Hello,

We run after-school making clubs. We want a kit for a wooden biplane that children of eight and over build themselves and take home. It is a floor toy: its propeller pulls it along a hard floor on its wheels. It need not fly or steer. We expect to take 20,000 kits a year and can pay up to €6 for each, without cells.

Nothing may wait for glue to dry. Each child has a cross-head screwdriver. The club leader has a soldering iron and a small vice, and can do a few jobs for the group. We teach simple circuits, so the children should be able to see where the current goes, and see the circuit being closed and opened. One hand should be enough to switch it.

It must run on the AA cells that we already stock (IEC R6, 13.5 to 14.5 mm across and 49.2 to 50.5 mm long). They go in and out by hand, and must stay in when the plane is turned over.

The finished plane goes home in a box measuring 190 x 160 x 95 mm inside, with the propeller at any angle. Without cells it should weigh no more than 80 g. With cells in, it must set off from rest by itself. Please keep the propeller at least 20 mm above the floor, so that it clears rug edges.

Children will pick the plane up by whatever sticks out, and will lean a hand on the top wing; allow 10 N for that. It must pass EN 71-1.

Could you send us a proposal?

Kind regards

**Design reasoning**

**What the propeller has to pull**

The plane weighs about 0.7 N and two AA cells add 0.5 N, so 1.2 N rests on the wheels. With 2 mm axles, 32 mm tyres and a friction of 0.25, the axles cost 1.2 x 0.25 x 2/32 = 0.019 N. With the tyres' own losses I allow 0.03 N.

A size 130 motor on 3 V should turn a 56 mm propeller at about 13,000 rpm and 0.7 A, for about 0.08 N of thrust. Both forces are estimates, to be tested. The margin is good enough to drop gears, but not to waste weight or friction.

The other loads are a 10 N hand on the top wing and the plane's own 1.2 N, hung from any piece.

**Layouts weighed against the box, the floor and the price**

| Choice | Taken | Alternative | Why it loses |
|---|---|---|---|
| Drive | Propeller on the motor shaft | Geared propeller | Two gears, a shaft and bearings to pay for |
| Supply | Two cells in series | One cell | Half the speed gives a quarter of the thrust, 0.02 N: less than the drag |
| Cells | Side by side | End to end | Adds about 50 mm: some 217 mm long in a 190 mm box |
| Stance | Front axle 27.5 mm below the deck's top, rear 20.5 mm | Both at 20.5 mm | The propeller clears the floor by only 16 mm |
| Propeller | 56 mm | 76 mm | Clears the floor by only 17 mm |
| Sheet | 2.5 mm | 4 mm | 134 cm² of wood gains 13 g, which can use up the 80 g |
| Switch | Open knife | Bought slide switch | Hides its contact; needs a mount and more soldering |

The deck is the backbone, 32 mm wide. From the nose back it carries the motor, the wings, the cell holder and the tail. The front legs stand under the wings, so a hand on the top wing presses almost straight down on the front axle.

**Plates that lock with one screw**

Glue is ruled out, and brackets would add pieces. Instead, each upright plate has a 10 mm tab that pushes through a slot with 0.05 mm of play. A 2.3 mm screw cuts its thread in a 1.8 mm notch in the middle of the tab. Its 4.6 mm head spans the slot and draws the plates on to the tab's shoulders. The tab ends 0.2 mm short for each plate it passes, so the head meets the plate first.

The front legs' tabs pass through deck and lower wing together, so two screws hold all three layers. The fin clamps the tailplane in the same way.

With 10 N in the middle of the top wing, between struts 85 mm apart, the wood sees 10 x 85/4 = 213 Nmm on a 21 x 2.5 mm section, or 10 MPa. The lower wing is weakest at the leg slots, where 11 mm of width is left: 5 N x 26.5 mm gives about 12 MPa. The axle sees 5 N x 7.25 mm, or 46 MPa. A hand to one side can put about 8 N on one strut before the plane tips, which makes 18 MPa in the lower wing; one front wheel then carries all 10 N, about 10 mm out from its leg, or some 130 MPa in the axle. The steel bears this easily. The wood's margin isn't shown: plywood varies with its grain, so the wings' grain direction must be fixed and the sheet's strength along it compared, and the load needs a test.

**A motor held by a strip**

The can lies with one flat on the deck. A 0.3 mm steel strap crosses the other flat, and is 0.2 mm too low, so its four screws squeeze the can as they pull the feet down. The flats stop the can turning. Only friction stops it sliding along its axis. An end stop would mean one more piece or a more costly strap, but without one a hard tug may shift the motor. This stays open: the strap's grip has to be worked out against a child's pull, and a stop added if it falls short.

**A circuit that children can read**

The holder is open, and the cells lie head to tail. Current runs from the front plus contact through the red lead, the motor and the black lead to the front spring. At the rear, a bronze knife, 34 mm long from pivot to tip, turns on one cell's plus contact and swings down on to the other cell's minus contact. It stands 10 mm out past the holder's side as a handle.

A wave washer presses the pivot together with about 16 N, so friction keeps the knife up or down. A shoulder on the pivot fixes the washer's height at 0.7 mm, so riveting can't change it.

The springs are squeezed by 2.5 to 5 mm over the whole range of cell lengths. They also press the fixed contacts on to their lugs, so a joint stays closed if the plastic creeps.

**How each piece is made at 20,000 a year**

| Pieces | Material | Process | What it asks of the shape |
|---|---|---|---|
| Deck, wings, struts, legs, tailplane, fin | Plywood, 2.5 mm | Laser | Through cuts only, one thickness |
| Rims, propeller, holder | PP | Injection moulding | Draft, and cored holes |
| Tyres | TPE | Injection moulding | Treads that strip; a 23.7 mm bore stretched over a 24.4 mm seat |
| Motor strap | Steel DC01 | Progressive die | Holes clear of the bends |
| Knife | Phosphor bronze, 0.5 mm | Pierced, embossed, blanked | Rounded corners |
| Axles | Bolt steel 23MnB4 | Cut, pointed, knurled | Plain 2 mm wire |
| Contact springs | Spring steel, 0.6 mm | Coiled | One wire size |
| Pivot eyelet | Brass C260 | Cold headed, then riveted | A tail thin enough to roll |

The price decides the wood. One thickness lets all eight shapes share a sheet, and the laser needs no dies. Moulds pay for the rims, at 80,000 a year, and for the holder, which replaces several small pieces.

**Bought**

Motor, screws, tubular eyelets, solder lugs, washers and leads are bought. All 16 screws are 2.3 mm, in two lengths.

**Order of assembly**

1. The holder arrives with its contacts, knife and leads fitted.
2. Screw the rear legs to the deck.
3. Screw the struts to the lower wing from below, lay the wing on the deck, push the front legs up through both and screw them.
4. Add the tailplane and fin, with a screw from below, then the holder.
5. The leader presses the propeller on to the loose motor, with the shaft's rear end backed. Strap the motor down; the leader solders two leads.
6. Screw on the top wing. Stretch the tyres over the rims, pass the axles through the legs and press on the wheels.

**Check against the brief**

| Target | Verdict |
|---|---|
| Box 190 x 160 x 95 mm | Met: 167 x 141 x 83 mm, with the propeller upright |
| 80 g without cells | Met: 60 to 70 g, depending on the sheet and tyre compound |
| Propeller 20 mm off the floor | Met: 27 mm |
| Room for AA cells, full size range | Met: the shortest cell still squeezes its spring by 2.5 mm, and the thickest has about 0.2 mm of room across |
| Cells go in and out by hand, and stay in when turned over | To be tested: the thinnest cell passes lips and rib with only 0.1 mm of snap. The thickest must force them by 1.1 mm, so going in and out by hand is unproven too; if either fails, the lips must be reshaped |
| Sets off by itself | To be tested |
| 10 N on the top wing | To be tested |
| Picked up by any piece | To be tested; the propeller is the doubtful one, as only friction holds the motor lengthways |
| No glue, tools at hand | Met: screws and press fits, with soldering by the leader |
| Circuit in view | Met |
| One-handed switch | To be tested: closing should take 1 to 1.8 N at the tip. Lifting the knife can tilt so light a plane, so a thumb has to steady the holder |
| EN 71-1 | To be tested, first of all the bare propeller, which fingers can reach at 13,000 rpm; if it can hurt, it needs a guard or softer blades |
| €6 | Not costed; served by direct drive, one sheet thickness, no wood dies and few screw types |

One more weak spot: the seven short screws bite in only 2.5 mm of deck, and their blunt ends stand 0.7 to 1.2 mm out below. Children who overtighten them will strip the wood. Before release the stripping torque must be measured, and the deck backed with a second ply, and longer screws used, if a child can exceed it.

design.py (build123d, millimetres) builds the pieces and their assembly, and ends with product, the parts list, where each made piece names the folder of its shop programs. Its other words: bodies: what moves as one, the first standing still; joins: how the copies of a body hold; joints: a tree, each at 0 in the pose drawn; holds_by: the pair that keeps a setting, or hand, or load; flexible: thin and springy; stops: copies that meet at the end of a range; rolls: how it runs on the floor; cables: drawn only; order: each copy with the way it comes from, and how far; show: about six seconds of the product at work; set: formed after fitting; along: threaded on before the wire is fixed; bends: pressed aside as the other moves; carries: the load of its use; yearly: how many are made in a year; spec: the ratings, loads, sizes and flows of such a product.

FILE: design.py
"""Plywood taxiing biplane: a motor and propeller pull it along the floor on four free wheels."""
from math import acos, atan2, cos, degrees, hypot, radians, sin, tan

from build123d import *


# Airframe: x back from the nose, y across, z up from the top of the deck
PLY = 2.5
TAB, PLAY = 10, 0.05  # slots are cut to the measured sheet, so that the tabs push in and don't rock
TAB_SHORT = 0.2  # for each plate: a tab ends under the far face even in thin sheet, so the screw's head draws the joint tight
NOTCH_W, NOTCH_L = 1.8, 6.5  # the screw cuts its thread in this notch in the tab
DECK_L, DECK_W, NOSE_R, CORNER_R = 133, 32, 4.5, 2
TONGUE_END, TONGUE_W = 147.5, 12  # the deck runs on under the tail
WING_X, WING_FRONT, WING_BACK = 42.5, 11, 10
WING_STRAIGHT, WING_TIP, WING_TIP_R = 36, (14, 73), 3.5
STRUT_Y, STRUT_L, STRUT_H = 42.5, 20.5, 21.5
LEG_Y, LEG_W, LEG_BELOW, REAR_X = 10.5, 16.5, 4.5, 124
FRONT_DROP, REAR_DROP = 27.5, 20.5  # axles under the top of the deck
TAIL_X, TAIL_CHORD, TAIL_POINT, TAIL_R = 138.5, 21, 45.5, 4.5
FIN_L, FIN_POINT, FIN_R = 20.5, (8.5, 46.5), 5

# Flanged cross-head self-tapping screws
SCREW_D, HEAD_D, HEAD_H, FLANGE_H = 2.3, 4.6, 1.5, 0.4
JOINT_SCREW_L, PILOT_D, CLEAR_D = 6, 1.8, 2.6
SHORT_SCREW_L = 4  # its full thread passes right through the deck, and its end is blunt

# Draft of the mouldings, and of the faces where steel shuts on steel
DRAFT, SHUT_OFF = 0.6, 3
LEAN = tan(radians(DRAFT))

# Running gear
AXLE_D, AXLE_L, AXLE_CHAMFER, AXLE_HOLE = 2, 40, 0.2, 2.4  # the holes pass the knurls
KNURL_L = 6  # each end of an axle is knurled, and bites into its hub
PRESS_BORE, MOUTH = 1.95, 0.3  # grips the knurled end of a 2 mm axle; a chamfer starts each press fit
HUB_D, HUB_GAP, HUB_WEB = 4.6, 1, 1.2  # the hub ends 1 mm off its leg
SEAT_D, BARREL_D, TYRE_BORE = 24.4, 22.2, 23.7  # the tyre is stretched over its seat
WHEEL_Y, RIM_D, RIM_W, RIM_LIP, RIM_FACE = 24, 25, 9, 1, 2
SPOKES, CENTRE_D, CENTRE_SUNK, BOSS_D, BOSS_H = 5, 10, 0.8, 3.6, 0.3
LOOP, WINDOW = [(3.4, 1.5), (11.5, 5.4)], [(4.6, 0.8), (10.2, 3.4)]  # one side of a spoke's loop, and of its window
TYRE_D, TYRE_W, SHOULDER_R = 32, RIM_W - RIM_LIP, 1.5
TREADS, TREAD_ROWS, GROOVE_W, GROOVE_DEEP = 60, 4, 0.5, 0.3

# Motor, size 130: x back from the front of its can. On two cells it turns the propeller at about 13,000 rpm
# and 0.7 A, for 0.08 N of thrust against 0.03 N of rolling drag.
MOTOR_X, MOTOR_D, MOTOR_H, CAN_L, CAP_L, MOTOR_EDGE = -1.5, 20, 15, 20.5, 4.5, 1.2
MOTOR_Z = MOTOR_H / 2
SHAFT_D, SHAFT_L, SHAFT_OUT, BEARING_D = 2, 42, 13.5, 2.06  # the long shaft, whose knurled end lies in the propeller
FRONT_BOSS, REAR_BOSS = (6.2, 1.8), (10, 2.4)
KEY_L, KEY_H, CAN_TAB, DENT_X, BRUSH_BLOCK = 2, 4, (0.8, 2.6), 3, (2.8, 9, 3)
TAG_X, TAG_Y, TAG_W, TAG_H, TAG_T = CAN_L + 2, 3.5, 1.8, 2.2, 0.3
STRAP_X, STRAP_W, STRAP_T, STRAP_R, STRAP_SLOPE, FOOT_Y, FOOT_R = 8, 10, 0.3, 0.4, 30, 16, 1.5
STRAP_SQUEEZE = 0.2  # the screws draw the feet down this far to their seat on the deck, and so clamp the can
DIMPLE_D, DIMPLE_H = 2.2, 0.2  # one in each shoulder of the strap bears on the can
STRAP_HOLES = [(x, y) for y in (-13, 13) for x in (-2.75, 2.75)]

# Propeller, right-handed: z forward from the back of its hub
PROP_X, PROP_ANGLE, COLLAR_L = -7.3, 13, 4.8
SPINNER_D, SPINNER_L, SPINNER_R, SPINNER_TIP = 7.4, 10.5, 9, 1.2
PROP_BORE, PROP_BORE_L = 1.9, PROP_X - MOTOR_X + SHAFT_OUT  # pressed on until the shaft meets the bottom of the bore
BLADE_Z, BLADE_T, BLADE_EDGE = 2.4, 1.2, 0.7
BLADE = [(2.5, 4.2, 40), (8, 5.6, 34), (13, 7.6, 28), (19, 8.6, 23), (24, 7.4, 19), (28, 4, 17)]  # radius, width, pitch angle

# Battery tray for two AA cells (IEC R6: 14.5 across, 49.2 to 50.5 long), which are sold separately.
# Circuit: far cell, front plus eyelet, lug, red lead, motor, black lead, lug, contact spring, near cell, pivot eyelet, knife,
# rear eyelet, switch spring. A spring presses each of these contacts shut, so none relies on the plastic to keep a rivet tight.
TRAY_X, TRAY_L, TRAY_H, TRAY_CORNER, SIDE_H, WALL, END_WALL, ROOT_R = 86, 61, 14.5, 2.5, 7.2, 1.2, 1.8, 0.5
CELL_R, CELL_Y = 7.3, 7.75
CELL_Z, TRAY_W = WALL + CELL_R, 2 * (CELL_Y + CELL_R + WALL)
END_IN, END_OUT = TRAY_L / 2 - END_WALL + CELL_R * LEAN, TRAY_L / 2 - CELL_Z * LEAN  # an end wall's faces at the contacts
LIP_X, LIP_L, LIP_R, LIP_ANGLE, LIP_TIP, LIP_CORNER, LIP_ROOT = 14, 14, 7.4, 45, 0.8, 2, 1
LIP_EDGE, LIP_CREST = [(CELL_Y + r * cos(radians(LIP_ANGLE)), CELL_Z + r * sin(radians(LIP_ANGLE))) for r in (LIP_R, LIP_R + LIP_TIP)]
TRAY_SCREWS, SPARE_HOLES, RECESS_D, RECESS_DEEP = (-16, 0), (-8, 8), 5, 0.4
FLOOR_SLOT_X, FLOOR_SLOT_L = 15.5, 3.6  # takes the screw at the switch's end
RIB_T, RIB_H, RIB_L, RIB_TOP, RIB_GAP, RIB_R = 1, 9.3, 10, 7.5, 2.4, 0.35
PAD_W, PAD_H = 5.8, 12  # above this a pad is a ramp for the cell's plus pole
EYELET_D, EYELET_BORE, EYELET_HEAD_D, EYELET_HEAD_H, EYELET_HOLE = 3, 2.4, 4.5, 0.5, 3.2  # DIN 7340 B 3 x 0.3
# A thin wave washer, on a flat washer outside the rear wall, keeps the knife where it is set. At 40 N/mm it presses with 16 N
# (10 to 22 N with the stack 0.15 off), and with the cells in the knife turns with 0.4 to 1 N at its tip
WAVE_D, WAVE_T, WAVE_FREE, WAVE_SET = 9, 0.2, 1.1, 0.7
WASHER_D, WASHER_T = 10, 0.5
RETAINER_D, RETAINER_BORE, RETAINER_T = 5, 2.2, 0.3  # ISO 7089 M2
# The pivot's tail is rolled over the retaining washer, which sits on a shoulder: riveting can't change the squeeze
PIVOT_BORE, PIVOT_TAIL_D, ROLL_D, ROLL_H, PIVOT_HEAD_R = 1.5, 2.1, 3.2, 0.4, 0.4
LUG_D, LUG_L, LUG_W, LUG_T, LUG_HOLE = 5.5, 6.5, 2.4, 0.3, 1.2  # solder lugs inside the front wall
LEAD_HOLE, LEAD_Y, LEAD_Z = 1.4, 2.6, CELL_Z - LUG_L + LUG_W / 2  # each lead turns through a snug hole, which takes the pull

# The springs from eye to tip: radius, degrees, pitch; radius 0 is a straight of that length. Both are 9.8 long when free,
# press a cell with 3.5 to 6.3 N, and are wide enough to pass an eyelet.
WIRE, EYE_R, CONTACT_START, SWITCH_START = 0.6, 1.9, 90, 210
CONTACT_COILS = [(EYE_R, 90, 0), (EYE_R, 180, 0), (2.95, 180, 0), (4, 180, 0), (4, 180, 3.6), (3.8, 180, 3.6), (3.6, 180, 3.6),
                 (3.4, 180, 3.2), (3.2, 180, 2.6), (3.1, 180, 1.8), (3, 180, 0)]
HEEL_L, HEEL_R, CHEEK_H, CHEEK_OUT, HEEL_PLAY = 4, 2.3, 5, 0.8, 0.2  # the switch spring's heel stands between two cheeks and can't turn
# Its first coil climbs steeply under the knife, and stays clear of it with the longest cell in.
SWITCH_COILS = [(EYE_R, 60, 0), (EYE_R, 180, 0), (0, HEEL_L, 0), (HEEL_R, 180, 0), (0, HEEL_L, 0), (3.25, 180, 0), (3.8, 15, 0),
                (3.7, 135, 10.5), (3.6, 210, 1.2), (3.4, 180, 3.6), (3.2, 180, 2.4), (3.1, 180, 1.6), (3, 180, 1.5), (2.9, 180, 0)]

# The knife passes just clear of the rear eyelet. Its embossed pip rides up on the eyelet's head, springs the knife
# by 0.3 and so presses with about 1.5 N
KNIFE_T, KNIFE_L, KNIFE_R, KNIFE_EASE, KNIFE_CLEAR, PIP_D, PIP_H = 0.5, 34, 3.6, 1, 0.1, 1.6, 0.4
KNIFE_LOW = CELL_Z - SIDE_H  # closed, the knife lies on the side wall
PIP_AT = (2 * CELL_Y, (KNIFE_R - KNIFE_LOW) / 2)
PIVOT_PAD = WIRE + EYELET_HEAD_H + KNIFE_CLEAR
PIVOT_SHANK = KNIFE_T + PIVOT_PAD + END_OUT - END_IN + WASHER_T + WAVE_SET  # from the head to the shoulder

# The front legs are the longer, so the plane stands nose up.
NOSE_UP = degrees(atan2(FRONT_DROP - REAR_DROP, REAR_X - WING_X))
STANCE = Pos(WING_X, 0, TYRE_D / 2) * Rot(0, NOSE_UP, 0) * Pos(-WING_X, 0, FRONT_DROP)
ABOVE, BELOW = (Align.CENTER, Align.MIN), (Align.CENTER, Align.MAX)


def slots(*places):
    with BuildSketch() as cut:
        with Locations(*places):
            Rectangle(TAB + PLAY, PLY + PLAY)
    return cut.sketch


def tab(plies):
    """A tab that rises from a shoulder at y = 0 through so many plates."""
    with BuildSketch() as tongue:
        Rectangle(TAB, plies * (PLY - TAB_SHORT), align=ABOVE)
    return tongue.sketch


def notch(plies):
    with BuildSketch() as cut:
        with Locations((0, plies * PLY)):
            Rectangle(NOTCH_W, NOTCH_L, align=BELOW)
    return cut.sketch


def make_deck():
    with BuildPart() as deck:
        with BuildSketch() as plan:
            Rectangle(DECK_L, DECK_W, align=(Align.MIN, Align.CENTER))
            Rectangle(TONGUE_END, TONGUE_W, align=(Align.MIN, Align.CENTER))
            fillet(plan.vertices().filter_by_position(Axis.X, DECK_L, TONGUE_END), CORNER_R)
            fillet(plan.vertices().group_by(Axis.X)[0], NOSE_R)
            add(slots((TAIL_X, 0), *[(x, y) for x in (WING_X, REAR_X) for y in (-LEG_Y, LEG_Y)]), mode=Mode.SUBTRACT)
            with Locations(*[(TRAY_X + x, 0) for x in (*TRAY_SCREWS, FLOOR_SLOT_X)], *[(STRAP_X + x, y) for x, y in STRAP_HOLES]):
                Circle(PILOT_D / 2, mode=Mode.SUBTRACT)
        extrude(amount=PLY)
    return deck.part


def wing(slot_ys):
    x, y = WING_TIP
    with BuildPart() as plate:
        with BuildSketch() as plan:
            with BuildLine():
                Line((-WING_FRONT, -WING_STRAIGHT), (-WING_FRONT, WING_STRAIGHT))
                for side in (-1, 1):
                    TangentArc((-WING_FRONT, side * WING_STRAIGHT), (x, side * y), tangent=(0, side))
                ThreePointArc((x, -y), (WING_BACK, 0), (x, y))
            make_face()
            fillet(plan.vertices().group_by(Axis.X)[-1], WING_TIP_R)
            add(slots(*[(0, side * at) for at in slot_ys for side in (-1, 1)]), mode=Mode.SUBTRACT)
        extrude(amount=PLY)
    return plate.part


def make_upper_wing():
    return wing([STRUT_Y])


def make_lower_wing():
    return wing([STRUT_Y, LEG_Y])


def make_strut():
    with BuildPart() as strut:
        with BuildSketch():
            Rectangle(STRUT_L, STRUT_H)
            with PolarLocations(STRUT_H / 2, 2, start_angle=90):
                add(tab(1), rotation=-90)
                add(notch(1), rotation=-90, mode=Mode.SUBTRACT)
        extrude(amount=PLY / 2, both=True)
    return strut.part


def leg(drop, plies):
    axle = PLY - drop
    with BuildPart() as plate:
        with BuildSketch():
            straight = LEG_BELOW - axle - LEG_W / 2
            Rectangle(LEG_W, straight, align=BELOW)
            with Locations((0, -straight)):
                Circle(LEG_W / 2)
            add(tab(plies))
            add(notch(plies), mode=Mode.SUBTRACT)
            with Locations((0, axle)):
                Circle(AXLE_HOLE / 2, mode=Mode.SUBTRACT)
        extrude(amount=PLY / 2, both=True)
    return plate.part


def make_front_leg():
    return leg(FRONT_DROP, 2)


def make_rear_leg():
    return leg(REAR_DROP, 1)


def make_tailplane():
    with BuildPart() as tail:
        with BuildSketch() as plan:
            Polygon((-TAIL_CHORD / 2, 0), (TAIL_CHORD / 2, -TAIL_POINT), (TAIL_CHORD / 2, TAIL_POINT), align=None)
            fillet(plan.vertices().group_by(Axis.X)[-1], TAIL_R)
            fillet(plan.vertices().group_by(Axis.X)[0], CORNER_R)
            add(slots((0, 0)), mode=Mode.SUBTRACT)
        extrude(amount=PLY)
    return tail.part


def make_fin():
    with BuildPart() as fin:
        with BuildSketch() as side:
            Polygon((-FIN_L / 2, 0), (FIN_L / 2, 0), FIN_POINT, align=None)
            fillet(side.vertices().sort_by(Axis.Y)[-1], FIN_R)
            add(tab(2), rotation=180)
            add(notch(2), rotation=180, mode=Mode.SUBTRACT)
        extrude(amount=PLY / 2, both=True)
    return fin.part


def make_axle():
    with BuildPart() as axle:
        Cylinder(AXLE_D / 2, AXLE_L)
        chamfer(axle.edges().filter_by(GeomType.CIRCLE), AXLE_CHAMFER)
    return axle.part


def make_rim():
    """Outer face at z = 0. Five open loops join the centre to the barrel."""
    hub_end = WHEEL_Y - LEG_Y - PLY / 2 - HUB_GAP
    barrel, hub, axle_end = RIM_W - RIM_LIP, hub_end - RIM_FACE, WHEEL_Y - AXLE_L / 2
    with BuildPart() as rim:
        with BuildSketch(Plane.XZ) as section:
            Polygon((BARREL_D / 2, 0), (BARREL_D / 2, -RIM_FACE), (BARREL_D / 2 + barrel * LEAN, -RIM_W),
                    (SEAT_D / 2 - barrel * LEAN, -RIM_W), (SEAT_D / 2, -RIM_LIP), (RIM_D / 2, -RIM_LIP), (RIM_D / 2, 0), align=None)
            Polygon((0, -CENTRE_SUNK), (0, -axle_end), (PRESS_BORE / 2, -axle_end), (PRESS_BORE / 2, -hub_end),
                    (HUB_D / 2 - hub * LEAN, -hub_end), (HUB_D / 2, -RIM_FACE), (CENTRE_D / 2, -RIM_FACE), (CENTRE_D / 2, -CENTRE_SUNK), align=None)
            fillet(section.vertices().sort_by_distance((HUB_D / 2, -RIM_FACE))[0], ROOT_R)
            for mouth in ((PRESS_BORE / 2, -hub_end), (SEAT_D / 2, -RIM_W)):
                chamfer(section.vertices().sort_by_distance(mouth)[0], MOUTH)
        revolve()
        with BuildSketch(Plane.XY.offset(-CENTRE_SUNK)):
            Circle(BOSS_D / 2)
        extrude(amount=BOSS_H)
        Hole(PRESS_BORE / 2, axle_end - HUB_WEB)
        with BuildSketch(mode=Mode.PRIVATE) as loop:
            Polygon(*[(x, -y) for x, y in LOOP], (RIM_D / 2, 0), *reversed(LOOP), align=None)
            fillet(loop.vertices().group_by(Axis.X)[0], 0.8)
            Circle((BARREL_D + SEAT_D) / 4, mode=Mode.INTERSECT)
        with BuildSketch(mode=Mode.PRIVATE) as window:
            Polygon(*[(x, -y) for x, y in WINDOW], (BARREL_D / 2 - 0.1, 0), *reversed(WINDOW), align=None)
            fillet(window.vertices().group_by(Axis.X)[1], 1.1)
            fillet(window.vertices().group_by(Axis.X)[0], 0.5)
            with Locations((BARREL_D / 2, 0)):  # the pip that makes the window a heart
                Circle(0.8, mode=Mode.SUBTRACT)
        with BuildSketch():
            with PolarLocations(0, SPOKES):
                add(loop.sketch)
        extrude(amount=-RIM_FACE)
        with BuildSketch():
            with PolarLocations(0, SPOKES):
                add(window.sketch)
        extrude(amount=-RIM_FACE, mode=Mode.SUBTRACT)
    return rim.part


def make_tyre():
    """Rows of staggered tread blocks; the bore is stretched over the rim."""
    row_w = TYRE_W / TREAD_ROWS
    with BuildPart() as tyre:
        with BuildSketch(Plane.XZ) as section:
            Polygon((TYRE_BORE / 2, 0), (TYRE_BORE / 2 + TYRE_W / 2 * LEAN, -TYRE_W / 2), (TYRE_D / 2, -TYRE_W / 2),
                    (TYRE_D / 2, TYRE_W / 2), (TYRE_BORE / 2 + TYRE_W / 2 * LEAN, TYRE_W / 2), align=None)
            fillet(section.vertices().group_by(Axis.X)[-1], SHOULDER_R)
            with Locations((TYRE_D / 2, 0)), GridLocations(0, row_w, 1, TREAD_ROWS - 1):
                Rectangle(2 * GROOVE_DEEP, GROOVE_W, mode=Mode.SUBTRACT)
        revolve()
        for row in range(TREAD_ROWS):
            with BuildSketch(Plane.XY.offset(row * row_w - TYRE_W / 2)):
                with PolarLocations(TYRE_D / 2, TREADS, start_angle=(row % 2 + 0.5) * 180 / TREADS):
                    Rectangle(2 * GROOVE_DEEP - 0.1, GROOVE_W)
            extrude(amount=row_w, mode=Mode.SUBTRACT)
    return tyre.part


def blade_plane(radius):
    return Plane((radius, 0, BLADE_Z), x_dir=(0, 1, 0), z_dir=(1, 0, 0))


def make_propeller():
    r = SPINNER_D / 2
    with BuildPart() as blade:
        for radius, width, angle in BLADE:
            half, rise = width / 2, width / 2 * tan(radians(angle))
            edge, belly = BLADE_EDGE / 2, BLADE_T / 2 / cos(radians(angle))
            with BuildSketch(blade_plane(radius)):
                with BuildLine():
                    for side in (-1, 1):
                        ThreePointArc((-half, side * edge - rise), (0, side * belly), (half, side * edge + rise))
                        Line((side * half, side * rise - edge), (side * half, side * rise + edge))
                make_face()
        loft()
    with BuildPart() as propeller:
        with BuildSketch(Plane.XZ):
            with BuildLine():
                Polyline((SPINNER_TIP / 2, SPINNER_L), (0, SPINNER_L), (0, PROP_BORE_L), (PROP_BORE / 2, PROP_BORE_L), (PROP_BORE / 2, MOUTH),
                         (PROP_BORE / 2 + MOUTH, 0), (r - BLADE_Z * LEAN, 0), (r, BLADE_Z), (r - BLADE_Z * LEAN, COLLAR_L))
                RadiusArc((SPINNER_TIP / 2, SPINNER_L), (r - BLADE_Z * LEAN, COLLAR_L), SPINNER_R)
            make_face()
        revolve()
        with PolarLocations(0, 2):
            add(blade.part)
    return propeller.part


def emboss(d, h):
    """A round form in sheet, as it stands on one face; the same shape is sunk into the other."""
    with BuildPart() as form:
        with BuildSketch():
            Circle(d / 2 + h)
        extrude(amount=h, taper=45)
    return form.part


def strap_line():
    """Corners of the strap's inner face (y, z), from the middle of its top to the end of a foot."""
    r, slope, axis = MOTOR_D / 2, radians(STRAP_SLOPE), MOTOR_Z - STRAP_SQUEEZE
    top, shoulder = axis + MOTOR_H / 2, r + DIMPLE_H
    return [(0, top), ((shoulder - MOTOR_H / 2 * sin(slope)) / cos(slope), top), (r, axis + (shoulder - r * cos(slope)) / sin(slope)), (r, 0), (FOOT_Y, 0)]


def make_motor_strap():
    half = strap_line()[1:]
    with BuildPart() as strap:
        with BuildSketch(Plane.YZ):
            with BuildLine() as inner:
                Polyline(*[(-y, z) for y, z in reversed(half)], *half)
                fillet(inner.vertices().filter_by_position(Axis.Y, 1, MOTOR_H), STRAP_R)
                fillet([v for v in inner.vertices().group_by(Axis.Y)[0] if abs(v.X) < FOOT_Y - 1], STRAP_R + STRAP_T)
                offset(amount=STRAP_T, side=Side.LEFT)
            make_face()
        extrude(amount=STRAP_W / 2, both=True)
        ends = strap.edges().filter_by(Axis.Z).group_by(Axis.Y)
        fillet(ends[0] + ends[-1], FOOT_R)
        with Locations(*STRAP_HOLES):
            Cylinder(CLEAR_D / 2, 4 * STRAP_T, mode=Mode.SUBTRACT)
        for side in (-1, 1):
            inward = Pos(0, 0, MOTOR_Z - STRAP_SQUEEZE) * Rot(side * (90 + STRAP_SLOPE), 0, 0) * Pos(0, 0, -MOTOR_D / 2 - DIMPLE_H)
            add(inward * emboss(DIMPLE_D, DIMPLE_H))
            add(inward * Pos(0, 0, -STRAP_T) * emboss(DIMPLE_D, DIMPLE_H), mode=Mode.SUBTRACT)
    return strap.part


def window_section():
    """The room under a lip, open through the floor so that the mould can form the lip."""
    y, z = LIP_EDGE
    with BuildSketch() as room:
        with BuildLine():
            Polyline((y, z), (y - z * tan(radians(SHUT_OFF)), 0), (CELL_Y + LIP_R + CELL_Z * LEAN, 0), (CELL_Y + LIP_R, CELL_Z))
            RadiusArc((y, z), (CELL_Y + LIP_R, CELL_Z), LIP_R)
        make_face()
    return room.sketch


def lip_windows():
    with BuildPart() as windows:
        for x in (-LIP_X, LIP_X):
            with BuildSketch(Plane.YZ.offset(x)):
                add(window_section())
                mirror(about=Plane.YZ)
            extrude(amount=LIP_L / 2, both=True)
    return windows.part


def wall_holes(end, length):
    """The holes through the front (-1) or rear (1) wall, from inside the tray outward."""
    with BuildPart() as holes:
        with BuildSketch(Plane.YZ.offset(end * (END_IN - 2 * PIVOT_PAD))):
            with Locations((-CELL_Y, CELL_Z), (CELL_Y, CELL_Z)):
                Circle(EYELET_HOLE / 2)
            if end < 0:
                with Locations((-LEAD_Y, LEAD_Z), (LEAD_Y, LEAD_Z)):
                    Circle(LEAD_HOLE / 2)
        extrude(amount=end * length)
    return holes.part


def web(width, *outline):
    """A rib or pad on the floor against the rear wall; its outline is given as (distance from the wall, height)."""
    with BuildPart() as rib:
        with BuildSketch(Plane.XZ):
            Polygon(*[(END_IN + (z - CELL_Z) * LEAN - out, z) for out, z in ((-ROOT_R, WALL), (-ROOT_R, outline[0][1]), *outline)], align=None)
        extrude(amount=width, both=True)
        with BuildSketch(Plane.XY.offset(WALL)):
            Rectangle(TRAY_L, width)
        extrude(amount=TRAY_H, taper=DRAFT, mode=Mode.INTERSECT)
    return rib.part

def make_battery_tray():
    side = TRAY_W / 2 - SIDE_H * LEAN
    with BuildPart() as lip:  # its slanted tip leads the cell in
        with BuildSketch(Plane.YZ):
            with BuildLine():
                Polyline(LIP_CREST, LIP_EDGE, (LIP_EDGE[0], SIDE_H), (side, SIDE_H), (side - KNIFE_LOW * LEAN, CELL_Z))
                TangentArc((side - KNIFE_LOW * LEAN, CELL_Z), LIP_CREST, tangent=(-LEAN, 1))
            make_face()
            add(window_section(), mode=Mode.SUBTRACT)
        extrude(amount=LIP_L, both=True)
        with BuildSketch(Plane.XZ) as outline:
            with Locations((0, SIDE_H)):
                Trapezoid(LIP_L, LIP_CREST[1] - SIDE_H, 88, align=ABOVE)
                Rectangle(2 * LIP_L, WALL, align=BELOW)
            fillet(outline.vertices().group_by(Axis.Y)[1].sort_by(Axis.X)[1:3], LIP_ROOT)
            fillet(outline.vertices().group_by(Axis.Y)[-1], LIP_CORNER)
        extrude(amount=-TRAY_W, mode=Mode.INTERSECT)
    with BuildPart() as rib:  # backs both ends of each cell, and leaves a gap for the knife
        add(web(RIB_T, (RIB_GAP - 0.1, SIDE_H - 1), (RIB_GAP, RIB_H), (RIB_TOP, RIB_H), (RIB_L, WALL)))
        top, nose = rib.faces().sort_by(Axis.Z)[-1], rib.faces().sort_by(Axis.X)[0]
        fillet(top.edges().filter_by(Axis.X) + nose.edges().sort_by(SortBy.LENGTH)[-2:], RIB_R)
    with BuildPart() as tray:
        with BuildSketch():
            Rectangle(TRAY_L, TRAY_W)
        extrude(amount=TRAY_H, taper=DRAFT)
        fillet(tray.faces().sort_by(Axis.Z)[-1].edges().filter_by(Axis.X), TRAY_CORNER)
        with BuildSketch(Plane.XZ) as along:
            foot, top = END_IN - CELL_R * LEAN, END_IN + CELL_R * LEAN
            Polygon((-foot, WALL), (foot, WALL), (top, CELL_Z + CELL_R), (-top, CELL_Z + CELL_R), align=None)
            fillet(along.vertices().group_by(Axis.Y)[0], ROOT_R)
        between_ends = extrude(amount=TRAY_W, both=True, mode=Mode.PRIVATE)
        with BuildSketch(Plane.YZ) as across:
            inside = TRAY_W / 2 - WALL
            Polygon((0, WALL), (inside, WALL), (inside + (SIDE_H - WALL) * LEAN, SIDE_H), (TRAY_W, SIDE_H), (TRAY_W, 2 * TRAY_H), (0, 2 * TRAY_H), align=None)
            fillet(across.vertices().sort_by_distance((inside, WALL))[0], ROOT_R)
            mirror(about=Plane.YZ)
        add(extrude(amount=TRAY_L, both=True, mode=Mode.PRIVATE) & between_ends, mode=Mode.SUBTRACT)
        with PolarLocations(0, 2):
            add(rib.part)
            with Locations((-LIP_X, 0), (LIP_X, 0)):
                add(lip.part)
        add(lip_windows(), mode=Mode.SUBTRACT)  # windows in the floor
        for turn, pad in ((0, PIVOT_PAD), (180, WIRE - LUG_T)):  # pads behind the plus contacts
            add(Rot(0, 0, turn) * Pos(0, -CELL_Y) * web(PAD_W, (0, TRAY_H - ROOT_R), (pad, PAD_H), (pad, WALL)))
        with Locations((0, CELL_Y + EYE_R - HEEL_R)), GridLocations(0, 2 * HEEL_R + WIRE + HEEL_PLAY + RIB_T, 1, 2):
            add(web(RIB_T, (CHEEK_OUT, CHEEK_H), (CHEEK_OUT, WALL)))
        with BuildSketch(Plane.XY.offset(WALL)):  # the minus lug lies flush in this seat, under its spring
            with Locations((-foot - LUG_T, -CELL_Y)):
                Rectangle(END_WALL, PAD_W, align=(Align.MIN, Align.CENTER))
        extrude(amount=TRAY_H, taper=-DRAFT, mode=Mode.SUBTRACT)
        for end in (-1, 1):
            add(wall_holes(end, TRAY_W), mode=Mode.SUBTRACT)
        with Locations(*[(x, 0, WALL) for x in TRAY_SCREWS + SPARE_HOLES]):
            CounterBoreHole(CLEAR_D / 2, RECESS_D / 2, RECESS_DEEP, WALL)
        for width, deep in ((CLEAR_D, WALL), (RECESS_D, RECESS_DEEP)):
            with BuildSketch(Plane.XY.offset(WALL)):
                with Locations((FLOOR_SLOT_X, 0)):
                    SlotCenterToCenter(FLOOR_SLOT_L - CLEAR_D, width)
            extrude(amount=-deep, mode=Mode.SUBTRACT)
    return tray.part


def coil(stretches, angle):
    """Conical, with a flat eye for its eyelet that starts at this angle; z from the wall."""
    points = [Vector(EYE_R, 0, WIRE / 2).rotate(Axis.Z, angle)]
    for radius, amount, pitch in stretches:
        start = points[-1]
        if radius:
            centre = start - Vector(radius, 0).rotate(Axis.Z, angle)
            points += [centre + Vector(radius, 0, pitch * step / 360).rotate(Axis.Z, angle + step) for step in range(15, amount + 1, 15)]
            angle += amount
        else:
            points += [start + Vector(0, step + 1).rotate(Axis.Z, angle) for step in range(amount)]
    with BuildPart() as spring:
        with BuildLine():
            path = Spline(*points)
        with BuildSketch(Plane(path @ 0, z_dir=path % 0)):
            Circle(WIRE / 2)
        sweep(path=[path.trim(quarter / 4, (quarter + 1) / 4) for quarter in range(4)])
    return spring.part


def make_contact_spring():
    return coil(CONTACT_COILS, CONTACT_START)


def make_switch_spring():
    return coil(SWITCH_COILS, SWITCH_START)


def make_switch_knife():
    with BuildPart() as knife:
        with BuildSketch() as flat:
            with Locations((0, -KNIFE_LOW)):
                Rectangle(KNIFE_L, KNIFE_LOW + KNIFE_R, align=(Align.MIN, Align.MIN))
            Circle(KNIFE_R)
            low, high = flat.vertices().group_by(Axis.X)[-1].sort_by(Axis.Y)
            fillet(low, KNIFE_R)
            fillet(high, KNIFE_EASE)
            fillet(flat.vertices().sort_by_distance((KNIFE_R, -KNIFE_LOW))[0], KNIFE_EASE)
            Circle(EYELET_HOLE / 2, mode=Mode.SUBTRACT)
        extrude(amount=KNIFE_T)
        add(Pos(*PIP_AT, KNIFE_T) * emboss(PIP_D, PIP_H))
        add(Pos(*PIP_AT) * emboss(PIP_D, PIP_H), mode=Mode.SUBTRACT)
    return knife.part


def ring(d, bore, thickness):
    with BuildPart() as washer:
        with BuildSketch():
            Circle(d / 2)
            Circle(bore / 2, mode=Mode.SUBTRACT)
        extrude(amount=thickness)
    return washer.part


def make_flat_washer():
    return ring(WASHER_D, EYELET_HOLE, WASHER_T)


def make_retaining_washer():
    return ring(RETAINER_D, RETAINER_BORE, RETAINER_T)


def make_wave_washer():
    """Bowed, as it sits: two points of its rim stand on z = 0, and its crest bears on the retaining washer."""
    with BuildPart() as washer:
        with BuildSketch(Plane.YZ):
            with BuildLine():
                under = ThreePointArc((-WAVE_D / 2, 0), (0, WAVE_SET - WAVE_T), (WAVE_D / 2, 0))
            for radius, mode in ((under.radius + WAVE_T, Mode.ADD), (under.radius, Mode.SUBTRACT)):
                with Locations(under.arc_center):
                    Circle(radius, mode=mode)
        extrude(amount=WAVE_D, both=True)
        add(ring(WAVE_D, EYELET_HOLE, WAVE_FREE), mode=Mode.INTERSECT)
    return washer.part


def make_solder_lug():
    tail = LUG_L - LUG_W / 2
    with BuildPart() as lug:
        with BuildSketch():
            Circle(LUG_D / 2)
            SlotCenterPoint((tail / 2, 0), (tail, 0), LUG_W)
            Circle(EYELET_HOLE / 2, mode=Mode.SUBTRACT)
            with Locations((tail, 0)):
                Circle(LUG_HOLE / 2, mode=Mode.SUBTRACT)
        extrude(amount=LUG_T)
    return lug.part


def make_eyelet():
    """A tubular rivet as set: its head stands on z = 0, its rolled end lies under z = -grip."""
    grip = END_OUT - END_IN + WIRE
    with BuildPart() as rivet:
        Cylinder(EYELET_D / 2, grip, align=(Align.CENTER, *BELOW))
        with Locations((0, 0, EYELET_HEAD_H / 2), (0, 0, -grip - EYELET_HEAD_H / 2)):
            Cylinder(EYELET_HEAD_D / 2, EYELET_HEAD_H)
        Hole(EYELET_BORE / 2)
        rims = rivet.edges().filter_by(GeomType.CIRCLE).group_by(Axis.Z)
        fillet(rims[0] + rims[-1], 0.4)
    return rivet.part


def pivot_blank(tail):
    """A hollow shoulder rivet: its head stands on z = 0, and its tail runs on so far from the shoulder."""
    with BuildPart() as rivet:
        Cylinder(EYELET_HEAD_D / 2, EYELET_HEAD_H, align=(Align.CENTER, *ABOVE))
        Cylinder(EYELET_D / 2, PIVOT_SHANK, align=(Align.CENTER, *BELOW))
        Cylinder(PIVOT_TAIL_D / 2, PIVOT_SHANK + tail, align=(Align.CENTER, *BELOW))
        Hole(PIVOT_BORE / 2)
        fillet(rivet.edges().filter_by(GeomType.CIRCLE).group_by(Axis.Z)[-1], PIVOT_HEAD_R)
    return rivet.part


def make_pivot_eyelet():
    with BuildPart() as rivet:
        add(pivot_blank(RETAINER_T))
        with Locations((0, 0, -PIVOT_SHANK - RETAINER_T - ROLL_H)):
            add(ring(ROLL_D, PIVOT_BORE, ROLL_H))
        fillet(rivet.edges().filter_by(GeomType.CIRCLE).group_by(Axis.Z)[0], 0.3)
    return rivet.part


def screw(length, taper):
    r, dome_top, dome_foot = SCREW_D / 2, (1, HEAD_H), (1.8, FLANGE_H)
    with BuildPart() as bolt:
        with BuildSketch(Plane.XZ):
            with BuildLine():
                Polyline(dome_top, (0, HEAD_H), (0, -length), (r - taper, -length), (r, taper - length), (r, 0),
                         (HEAD_D / 2, 0), (HEAD_D / 2, FLANGE_H), dome_foot)
                RadiusArc(dome_top, dome_foot, 1.2)
            make_face()
        revolve()
        with BuildSketch(Plane.XY.offset(HEAD_H)):
            Rectangle(2.2, 0.5)
            Rectangle(0.5, 2.2)
        extrude(amount=-1, mode=Mode.SUBTRACT)
    return bolt.part


def make_joint_screw():
    return screw(JOINT_SCREW_L, 1)


def make_short_screw():
    return screw(SHORT_SCREW_L, 0.5)


def motor_section():
    with BuildSketch() as section:
        Circle(MOTOR_D / 2)
        Rectangle(MOTOR_D, MOTOR_H, mode=Mode.INTERSECT)
    return section.sketch


def motor_keys():
    """The cap's two tongues, which lie in notches in the can's rim, on both sides of the tabs that hold the cap."""
    with BuildPart() as keys:
        with BuildSketch(Plane.YZ.offset(CAN_L)):
            add(motor_section())
            Rectangle(MOTOR_D, KEY_H, mode=Mode.INTERSECT)
        extrude(amount=-KEY_L)
        with Locations((CAN_L - KEY_L, 0, 0)):
            Box(2 * CAN_TAB[0], MOTOR_D, CAN_TAB[1], mode=Mode.SUBTRACT)
    return keys.part


def make_motor_can():
    with BuildPart() as can:
        with BuildSketch(Plane.YZ):
            add(motor_section())
        extrude(amount=CAN_L)
        fillet(can.faces().sort_by(Axis.X)[0].edges(), MOTOR_EDGE)
        with BuildSketch(Plane.YZ):
            Circle(FRONT_BOSS[0] / 2)
        extrude(amount=-FRONT_BOSS[1])
        add(motor_keys(), mode=Mode.SUBTRACT)
        with Locations((DENT_X, -MOTOR_D / 2, 0), (DENT_X, MOTOR_D / 2, 0)):  # dents that stop the magnets
            Box(1.2, 1.2, 2.4, mode=Mode.SUBTRACT)
        Cylinder(BEARING_D / 2, 2 * SHAFT_L, rotation=(0, 90, 0), mode=Mode.SUBTRACT)
    return can.part


def make_brush_block():
    with BuildPart() as block:
        with Locations((CAN_L, 0, MOTOR_H / 2)):
            Box(*BRUSH_BLOCK, align=(Align.MIN, *BELOW))
    return block.part


def make_motor_cap():
    with BuildPart() as cap:
        with BuildSketch(Plane.YZ.offset(CAN_L)):
            add(motor_section())
        extrude(amount=CAP_L)
        fillet(cap.faces().sort_by(Axis.X)[-1].edges(), MOTOR_EDGE)
        with BuildSketch(Plane.YZ.offset(CAN_L + CAP_L)):
            Circle(REAR_BOSS[0] / 2)
        extrude(amount=REAR_BOSS[1])
        fillet(cap.faces().sort_by(Axis.X)[-1].edges(), 0.5)
        add(motor_keys())
        with Locations((CAN_L + CAP_L, -MOTOR_D / 2, 0), (CAN_L + CAP_L, MOTOR_D / 2, 0)):  # grooves for the can's tabs
            Box(2 * CAP_L, 2, KEY_H - 1, mode=Mode.SUBTRACT)
        add(make_brush_block(), mode=Mode.SUBTRACT)
        Cylinder(BEARING_D / 2, 2 * SHAFT_L, rotation=(0, 90, 0), mode=Mode.SUBTRACT)
    return cap.part


def make_motor_tag():
    with BuildPart() as tag:
        with BuildSketch(Plane.YZ) as flat:
            Rectangle(TAG_W, TAG_H, align=ABOVE)
            fillet(flat.vertices().group_by(Axis.Y)[-1], 0.6)
        extrude(amount=TAG_T / 2, both=True)
    return tag.part


def make_motor_shaft():
    with BuildPart() as shaft:
        with BuildSketch(Plane.YZ.offset(-SHAFT_OUT)):
            Circle(SHAFT_D / 2)
        extrude(amount=SHAFT_L)
        chamfer(shaft.edges().filter_by(GeomType.CIRCLE), AXLE_CHAMFER)
    return shaft.part


def at(x, y, z):
    """A place on the airframe."""
    return STANCE * Pos(x, y, z)


def point(x, y, z):
    return list(at(x, y, z).position)


def way(x, y, z):
    return list(Vector(x, y, z).rotate(Axis.Y, NOSE_UP))


UPRIGHT, INVERTED = Rot(90, 0, 0), Rot(180, 0, 0)
FORWARD, BACKWARD = Rot(0, -90, 0), Rot(0, 90, 0)
ON_REAR_WALL, ON_FRONT_WALL = Rot(0, DRAFT - 90, 0), Rot(0, 90 - DRAFT, 0)
AXLES = [(WING_X, -FRONT_DROP), (REAR_X, -REAR_DROP)]
SIDES = (-1, 1)
TOP_WING_Z, FRONT_WALL, REAR_WALL = PLY + STRUT_H, TRAY_X - END_IN, TRAY_X + END_IN
PIVOT = (REAR_WALL - PIVOT_PAD - KNIFE_T, -CELL_Y, CELL_Z)
MINUS_LUG, PLUS_LUG = FRONT_WALL - LUG_T, FRONT_WALL + WIRE - LUG_T

if __name__ == "__main__":
    strut, front_leg, rear_leg, axle, rim, tyre = make_strut(), make_front_leg(), make_rear_leg(), make_axle(), make_rim(), make_tyre()
    joint_screw, short_screw, lug, rivet, tag = make_joint_screw(), make_short_screw(), make_solder_lug(), make_eyelet(), make_motor_tag()
    wheels = [at(x, s * WHEEL_Y, z) * Rot(-90 * s, 0, 0) for x, z in AXLES for s in SIDES]
    motor = at(MOTOR_X, 0, MOTOR_Z)
    assembly = Compound(children=[
        at(0, 0, -PLY) * make_deck(),  # Deck-1
        at(WING_X, 0, 0) * make_lower_wing(),  # Lower wing-1
        at(WING_X, 0, TOP_WING_Z) * make_upper_wing(),  # Upper wing-1
        *[at(WING_X, s * STRUT_Y, PLY + STRUT_H / 2) * UPRIGHT * strut for s in SIDES],  # Strut
        *[at(WING_X, s * LEG_Y, -PLY) * UPRIGHT * front_leg for s in SIDES],  # Front leg
        *[at(REAR_X, s * LEG_Y, -PLY) * UPRIGHT * rear_leg for s in SIDES],  # Rear leg
        at(TAIL_X, 0, 0) * make_tailplane(),  # Tailplane-1
        at(TAIL_X, 0, PLY) * UPRIGHT * make_fin(),  # Fin-1
        *[at(REAR_X, s * LEG_Y, 0) * joint_screw for s in SIDES],  # Joint screw
        *[at(WING_X, s * STRUT_Y, 0) * INVERTED * joint_screw for s in SIDES],  # Joint screw
        *[at(WING_X, s * LEG_Y, PLY) * joint_screw for s in SIDES],  # Joint screw
        *[at(WING_X, s * STRUT_Y, TOP_WING_Z + PLY) * joint_screw for s in SIDES],  # Joint screw
        at(TAIL_X, 0, -PLY) * INVERTED * joint_screw,  # Joint screw-9
        *[at(x, 0, z) * UPRIGHT * axle for x, z in AXLES],  # Axle
        *[wheel * rim for wheel in wheels],  # Rim
        *[wheel * Pos(0, 0, -RIM_LIP - TYRE_W / 2) * tyre for wheel in wheels],  # Tyre
        motor * make_motor_can(),  # Motor can-1
        motor * make_motor_cap(),  # Motor cap-1
        motor * make_brush_block(),  # Brush block-1
        *[motor * Pos(TAG_X, s * TAG_Y, MOTOR_H / 2) * tag for s in SIDES],  # Motor tag
        motor * make_motor_shaft(),  # Motor shaft-1
        at(STRAP_X, 0, STRAP_SQUEEZE) * make_motor_strap(),  # Motor strap-1
        *[at(STRAP_X + x, y, STRAP_SQUEEZE + STRAP_T) * short_screw for x, y in STRAP_HOLES],  # Short screw
        at(PROP_X, 0, MOTOR_Z) * FORWARD * Rot(0, 0, 90 - PROP_ANGLE) * make_propeller(),  # Propeller-1
        at(TRAY_X, 0, 0) * make_battery_tray(),  # Battery tray-1
        *[at(TRAY_X + x, 0, WALL - RECESS_DEEP) * short_screw for x in (*TRAY_SCREWS, FLOOR_SLOT_X)],  # Short screw
        at(MINUS_LUG, -CELL_Y, CELL_Z) * ON_FRONT_WALL * lug,  # Solder lug-1
        at(PLUS_LUG, CELL_Y, CELL_Z) * ON_FRONT_WALL * lug,  # Solder lug-2
        at(FRONT_WALL, -CELL_Y, CELL_Z) * ON_FRONT_WALL * make_contact_spring(),  # Contact spring-1
        at(REAR_WALL, CELL_Y, CELL_Z) * ON_REAR_WALL * make_switch_spring(),  # Switch spring-1
        *[at(FRONT_WALL + WIRE, s * CELL_Y, CELL_Z) * BACKWARD * rivet for s in SIDES],  # Eyelet
        at(REAR_WALL - WIRE, CELL_Y, CELL_Z) * FORWARD * rivet,  # Eyelet-3
        at(*PIVOT) * FORWARD * make_pivot_eyelet(),  # Pivot eyelet-1
        at(*PIVOT) * Plane.YZ.location * make_switch_knife(),  # Switch knife-1
        at(TRAY_X + END_OUT, -CELL_Y, CELL_Z) * BACKWARD * Rot(0, -DRAFT, 0) * make_flat_washer(),  # Flat washer-1
        at(TRAY_X + END_OUT + WASHER_T, -CELL_Y, CELL_Z) * BACKWARD * make_wave_washer(),  # Wave washer-1
        at(*PIVOT) * BACKWARD * Pos(0, 0, PIVOT_SHANK) * make_retaining_washer(),  # Retaining washer-1
    ])


def copies(name, *numbers):
    return [f"{name}-{n}" for n in numbers]


def made(name, material, finish, **more):
    return {name: {"folder": name.lower().replace(" ", "_"), "material": material, "finish": finish, **more}}


def tapping_screw(length):
    return {"bought": f"flanged cross-head self-tapping screw {SCREW_D} x {length}", "material": "steel", "finish": "zinc steel",
            "threads": [{"male": True, "d": SCREW_D, "pitch": -0.8, "from": [0, 0, 0], "to": [0, 0, -length]}]}


def lead(finish, d, *route):
    """A lead through points on the airframe; it runs along the line from each point's neighbour to the next."""
    ends = [route[0], *route, route[-1]]
    return {"d": d, "finish": finish,
            "through": [["airframe", point(*p), way(*(Vector(b) - Vector(a)).normalized())] for a, p, b in zip(ends, route, ends[2:])]}


def out_of_tray(lug_x, side):
    """From a lug along the front wall, and out through its hole."""
    turn = [(1, CELL_Y - 1.5), (1, LEAD_Y + 1.2), (0.3, LEAD_Y + 0.1), (-0.6, LEAD_Y), (-END_WALL, LEAD_Y), (-END_WALL - 1, LEAD_Y)]
    return [(lug_x + LUG_T, side * CELL_Y, LEAD_Z), *[(FRONT_WALL + x, side * y, LEAD_Z) for x, y in turn]]


MOTOR = "DC motor size 130, 3 V 2 W, 16500 rpm free, shaft 2 x 42 with knurled end"
UP, DOWN, AHEAD, ASTERN = way(0, 0, 1), way(0, 0, -1), way(-1, 0, 0), way(1, 0, 0)
TAG_AT, TAG_Z = MOTOR_X + TAG_X, MOTOR_H + TAG_H / 2
LEAD_D, CORE_D, RED_END, BLACK_END = 1.3, 0.6, (23, -TAG_Y, 15.8), (25, 5, 16.5)  # where the insulation is stripped
# Thrown right over, the knife's back meets the inner edge of the near side wall.
KNIFE_OPEN = 90 + degrees(atan2(KNIFE_LOW, CELL_R) + acos(KNIFE_R / hypot(KNIFE_LOW, CELL_R + (SIDE_H - WALL) * LEAN)))

product = {
    "name": "Plywood taxiing biplane",
    "yearly": 20000,

    "pieces": {
        **{k: v for name in ("Deck", "Lower wing", "Upper wing", "Strut", "Front leg", "Rear leg", "Tailplane", "Fin")
           for k, v in made(name, "plywood", "plywood").items()},
        **made("Axle", "bolt steel 23MnB4", "nickel"),
        **made("Rim", "PP", "silver plastic", inside="black plastic"),  # moulded black, its face foiled silver
        **made("Tyre", "TPE", "black rubber"),
        **made("Propeller", "PP", "#ffa51e plastic"),
        **made("Motor strap", "steel DC01", "nickel"),
        **made("Battery tray", "PP", "black plastic"),
        **made("Contact spring", "spring steel", "nickel", flexible=True),
        **made("Switch spring", "spring steel", "nickel", flexible=True),
        **made("Switch knife", "phosphor bronze", "nickel", flexible=True),
        **made("Pivot eyelet", "brass C260", "brass", set=True),
        "Wave washer": {"bought": f"curved spring washer (two waves) {EYELET_HOLE} x {WAVE_D} x {WAVE_T}, {WAVE_FREE} high when free, 16 N at {WAVE_SET}",
                        "material": "stainless spring steel 301", "finish": "stainless steel", "flexible": True},
        "Flat washer": {"bought": f"shim washer {EYELET_HOLE} x {WASHER_D} x {WASHER_T}", "material": "steel", "finish": "zinc steel"},
        "Retaining washer": {"bought": "ISO7089 M2"},
        "Solder lug": {"bought": "solder lug, 3.2 hole, tinned brass 0.3", "material": "brass", "finish": "tin"},
        "Eyelet": {"bought": "tubular rivet DIN 7340 B 3 x 0.3 x 4", "material": "brass", "finish": "brass", "set": True},
        "Joint screw": tapping_screw(JOINT_SCREW_L),
        "Short screw": tapping_screw(SHORT_SCREW_L),
        "Motor can": {"bought": MOTOR, "material": "steel", "finish": "zinc steel", "grams": 14.5},
        "Motor cap": {"bought": MOTOR, "material": "PA6", "finish": "black plastic", "grams": 1.3},
        "Brush block": {"bought": MOTOR, "material": "PA6", "finish": "white plastic", "grams": 0.1},
        "Motor tag": {"bought": MOTOR, "material": "copper", "finish": "copper"},
        "Motor shaft": {"bought": MOTOR, "material": "steel", "finish": "steel", "grams": 1},
    },
    "bodies": {
        "airframe": ["Deck-1"],
        "rotor": ["Motor shaft-1", "Propeller-1"],
        "front wheels": ["Axle-1", *copies("Rim", 1, 2), *copies("Tyre", 1, 2)],
        "rear wheels": ["Axle-2", *copies("Rim", 3, 4), *copies("Tyre", 3, 4)],
        "knife": ["Switch knife-1"],
    },
    "joins": [
        ["Propeller-1", "Motor shaft-1", "press"],
        *[[f"Rim-{n}", f"Axle-{(n + 1) // 2}", "press"] for n in (1, 2, 3, 4)],
        *[[f"Tyre-{n}", f"Rim-{n}", "press"] for n in (1, 2, 3, 4)],  # stretched on by hand
        *[[rivet, "Battery tray-1", "stake"] for rivet in copies("Eyelet", 1, 2, 3)],
        ["Pivot eyelet-1", "Retaining washer-1", "stake"],
        ["Eyelet-1", "Contact spring-1", "stake"],
        ["Eyelet-3", "Switch spring-1", "stake"],
        *[[f"Eyelet-{n}", f"Solder lug-{n}", "stake"] for n in (1, 2)],
        ["Motor strap-1", "Motor can-1", "clamp"],
    ],
    "joints": [
        {"name": "propeller", "type": "hinge", "on": "airframe", "moves": "rotor", "at": point(MOTOR_X, 0, MOTOR_Z), "axis": AHEAD},
        *[{"name": f"{end} axle", "type": "hinge", "on": "airframe", "moves": f"{end} wheels", "at": point(x, 0, z), "axis": [0, 1, 0]}
          for end, (x, z) in zip(("front", "rear"), AXLES)],
        {"name": "switch", "type": "hinge", "on": "airframe", "moves": "knife", "at": point(*PIVOT), "axis": ASTERN,
         "range": [0, KNIFE_OPEN], "holds_by": ["Pivot eyelet-1", "Switch knife-1"]},
    ],
    "stops": [{"joint": "switch", "at": end, "between": ["Switch knife-1", "Battery tray-1"]} for end in (0, KNIFE_OPEN)],
    "bends": [["Switch knife-1", "Eyelet-3"]],
    "rolls": {"along": [-1, 0, 0], "wheels": [["front axle", "Tyre-1"], ["rear axle", "Tyre-3"]]},
    "carries": [{"on": ["Battery tray-1"], "newtons": 0.5}],  # two cells
    # The spare length of the leads is looped between the wings, and their bare ends are soldered to the motor's tags.
    "cables": [  # each lead is one wire, soldered to its lug before that is riveted in
        lead("red plastic", LEAD_D, *out_of_tray(PLUS_LUG, 1), (50, 2.2, 5.5), (43, -1, 8.5), (35, -6.5, 9), (27, -12, 9), (36, -18.5, 9),
             (45, -14, 12), (42, -4, 13), (34, -3, 13.5), RED_END),
        lead("copper", CORE_D, RED_END, (TAG_AT, -TAG_Y, TAG_Z)),
        lead("black plastic", LEAD_D, *out_of_tray(MINUS_LUG, -1), (50, -2.8, 4), (44, -3.2, 4.5), (36, -4.5, 4.5), (26.5, -15, 4.5), (35, -25.5, 4.5),
             (48, -21, 9), (49, -4, 14), (43, 5, 12), (35, 6, 12.5), BLACK_END),
        lead("copper", CORE_D, BLACK_END, (TAG_AT, TAG_Y, TAG_Z)),
    ],
    "order": [
        {"put": ["Deck-1"]},
        {"put": copies("Rear leg", 1, 2), "from": DOWN, "travel": 10},
        {"put": copies("Joint screw", 1, 2), "from": UP, "travel": 10},
        {"group": "wing", "steps": [
            {"put": ["Lower wing-1"]},
            {"put": copies("Strut", 1, 2), "from": UP, "travel": 10},
            {"put": copies("Joint screw", 3, 4), "from": DOWN, "travel": 10}]},
        {"put": ["@wing"], "from": UP, "travel": 20},
        {"put": copies("Front leg", 1, 2), "from": DOWN, "travel": 10},
        {"put": copies("Joint screw", 5, 6), "from": UP, "travel": 10},
        {"put": ["Tailplane-1"], "from": UP, "travel": 10},
        {"put": ["Fin-1"], "from": UP, "travel": 10},
        {"put": ["Joint screw-9"], "from": DOWN, "travel": 10},
        {"group": "holder", "steps": [
            {"put": ["Battery tray-1"]},
            {"put": copies("Solder lug", 1, 2), "from": UP, "travel": 20},
            {"put": ["Contact spring-1", "Switch spring-1"], "from": UP, "travel": 20},
            {"put": copies("Eyelet", 1, 2), "from": ASTERN, "travel": 15},
            {"put": ["Eyelet-3"], "from": AHEAD, "travel": 15},
            {"put": ["Switch knife-1"], "from": UP, "travel": 20},
            # A sleeve on the riveting tool centres the wave washer by its rim, and presses the retaining washer down to the shoulder.
            *[{"put": [f"{kind} washer-1"], "from": ASTERN, "travel": 10} for kind in ("Flat", "Wave", "Retaining")],
            {"put": ["Pivot eyelet-1"], "from": AHEAD, "travel": 15}]},
        {"put": ["@holder"], "from": UP, "travel": 30},
        {"put": copies("Short screw", 5, 6, 7), "from": UP, "travel": 20},
        {"group": "motor", "steps": [  # the shaft's rear end is backed on the bench while the propeller is pressed on
            {"put": ["Motor can-1", "Motor cap-1", "Brush block-1", *copies("Motor tag", 1, 2), "Motor shaft-1"]},
            {"put": ["Propeller-1"], "from": AHEAD, "travel": 10}]},
        {"put": ["@motor"], "from": UP, "travel": 25},
        {"put": ["Motor strap-1"], "from": UP, "travel": 25},
        {"put": copies("Short screw", 1, 2, 3, 4), "from": UP, "travel": 20},
        {"put": ["Upper wing-1"], "from": UP, "travel": 10},
        {"put": copies("Joint screw", 7, 8), "from": UP, "travel": 10},
        {"put": copies("Axle", 1, 2), "from": [0, -1, 0], "travel": 45},
        *[step for n, side in zip((1, 2, 3, 4), SIDES * 2) for step in (
            {"group": f"wheel {n}", "steps": [{"put": [f"Rim-{n}"]}, {"put": [f"Tyre-{n}"], "from": [0, -side, 0], "travel": 15}]},
            {"put": [f"@wheel {n}"], "from": [0, side, 0], "travel": 15})],
    ],
    "show": [
        {"move": {"switch": 90}, "seconds": 1},
        {"move": {"switch": 0}, "seconds": 1},
        {"move": {"propeller": 720}, "seconds": 0.8, "steady": True},
        {"move": {"propeller": 5040, "roll": 250}, "seconds": 3.2, "steady": True},
    ],
    "spec": {"volts": 3, "watts": 2, "size": [None, 140, None], "grams": 60},
}
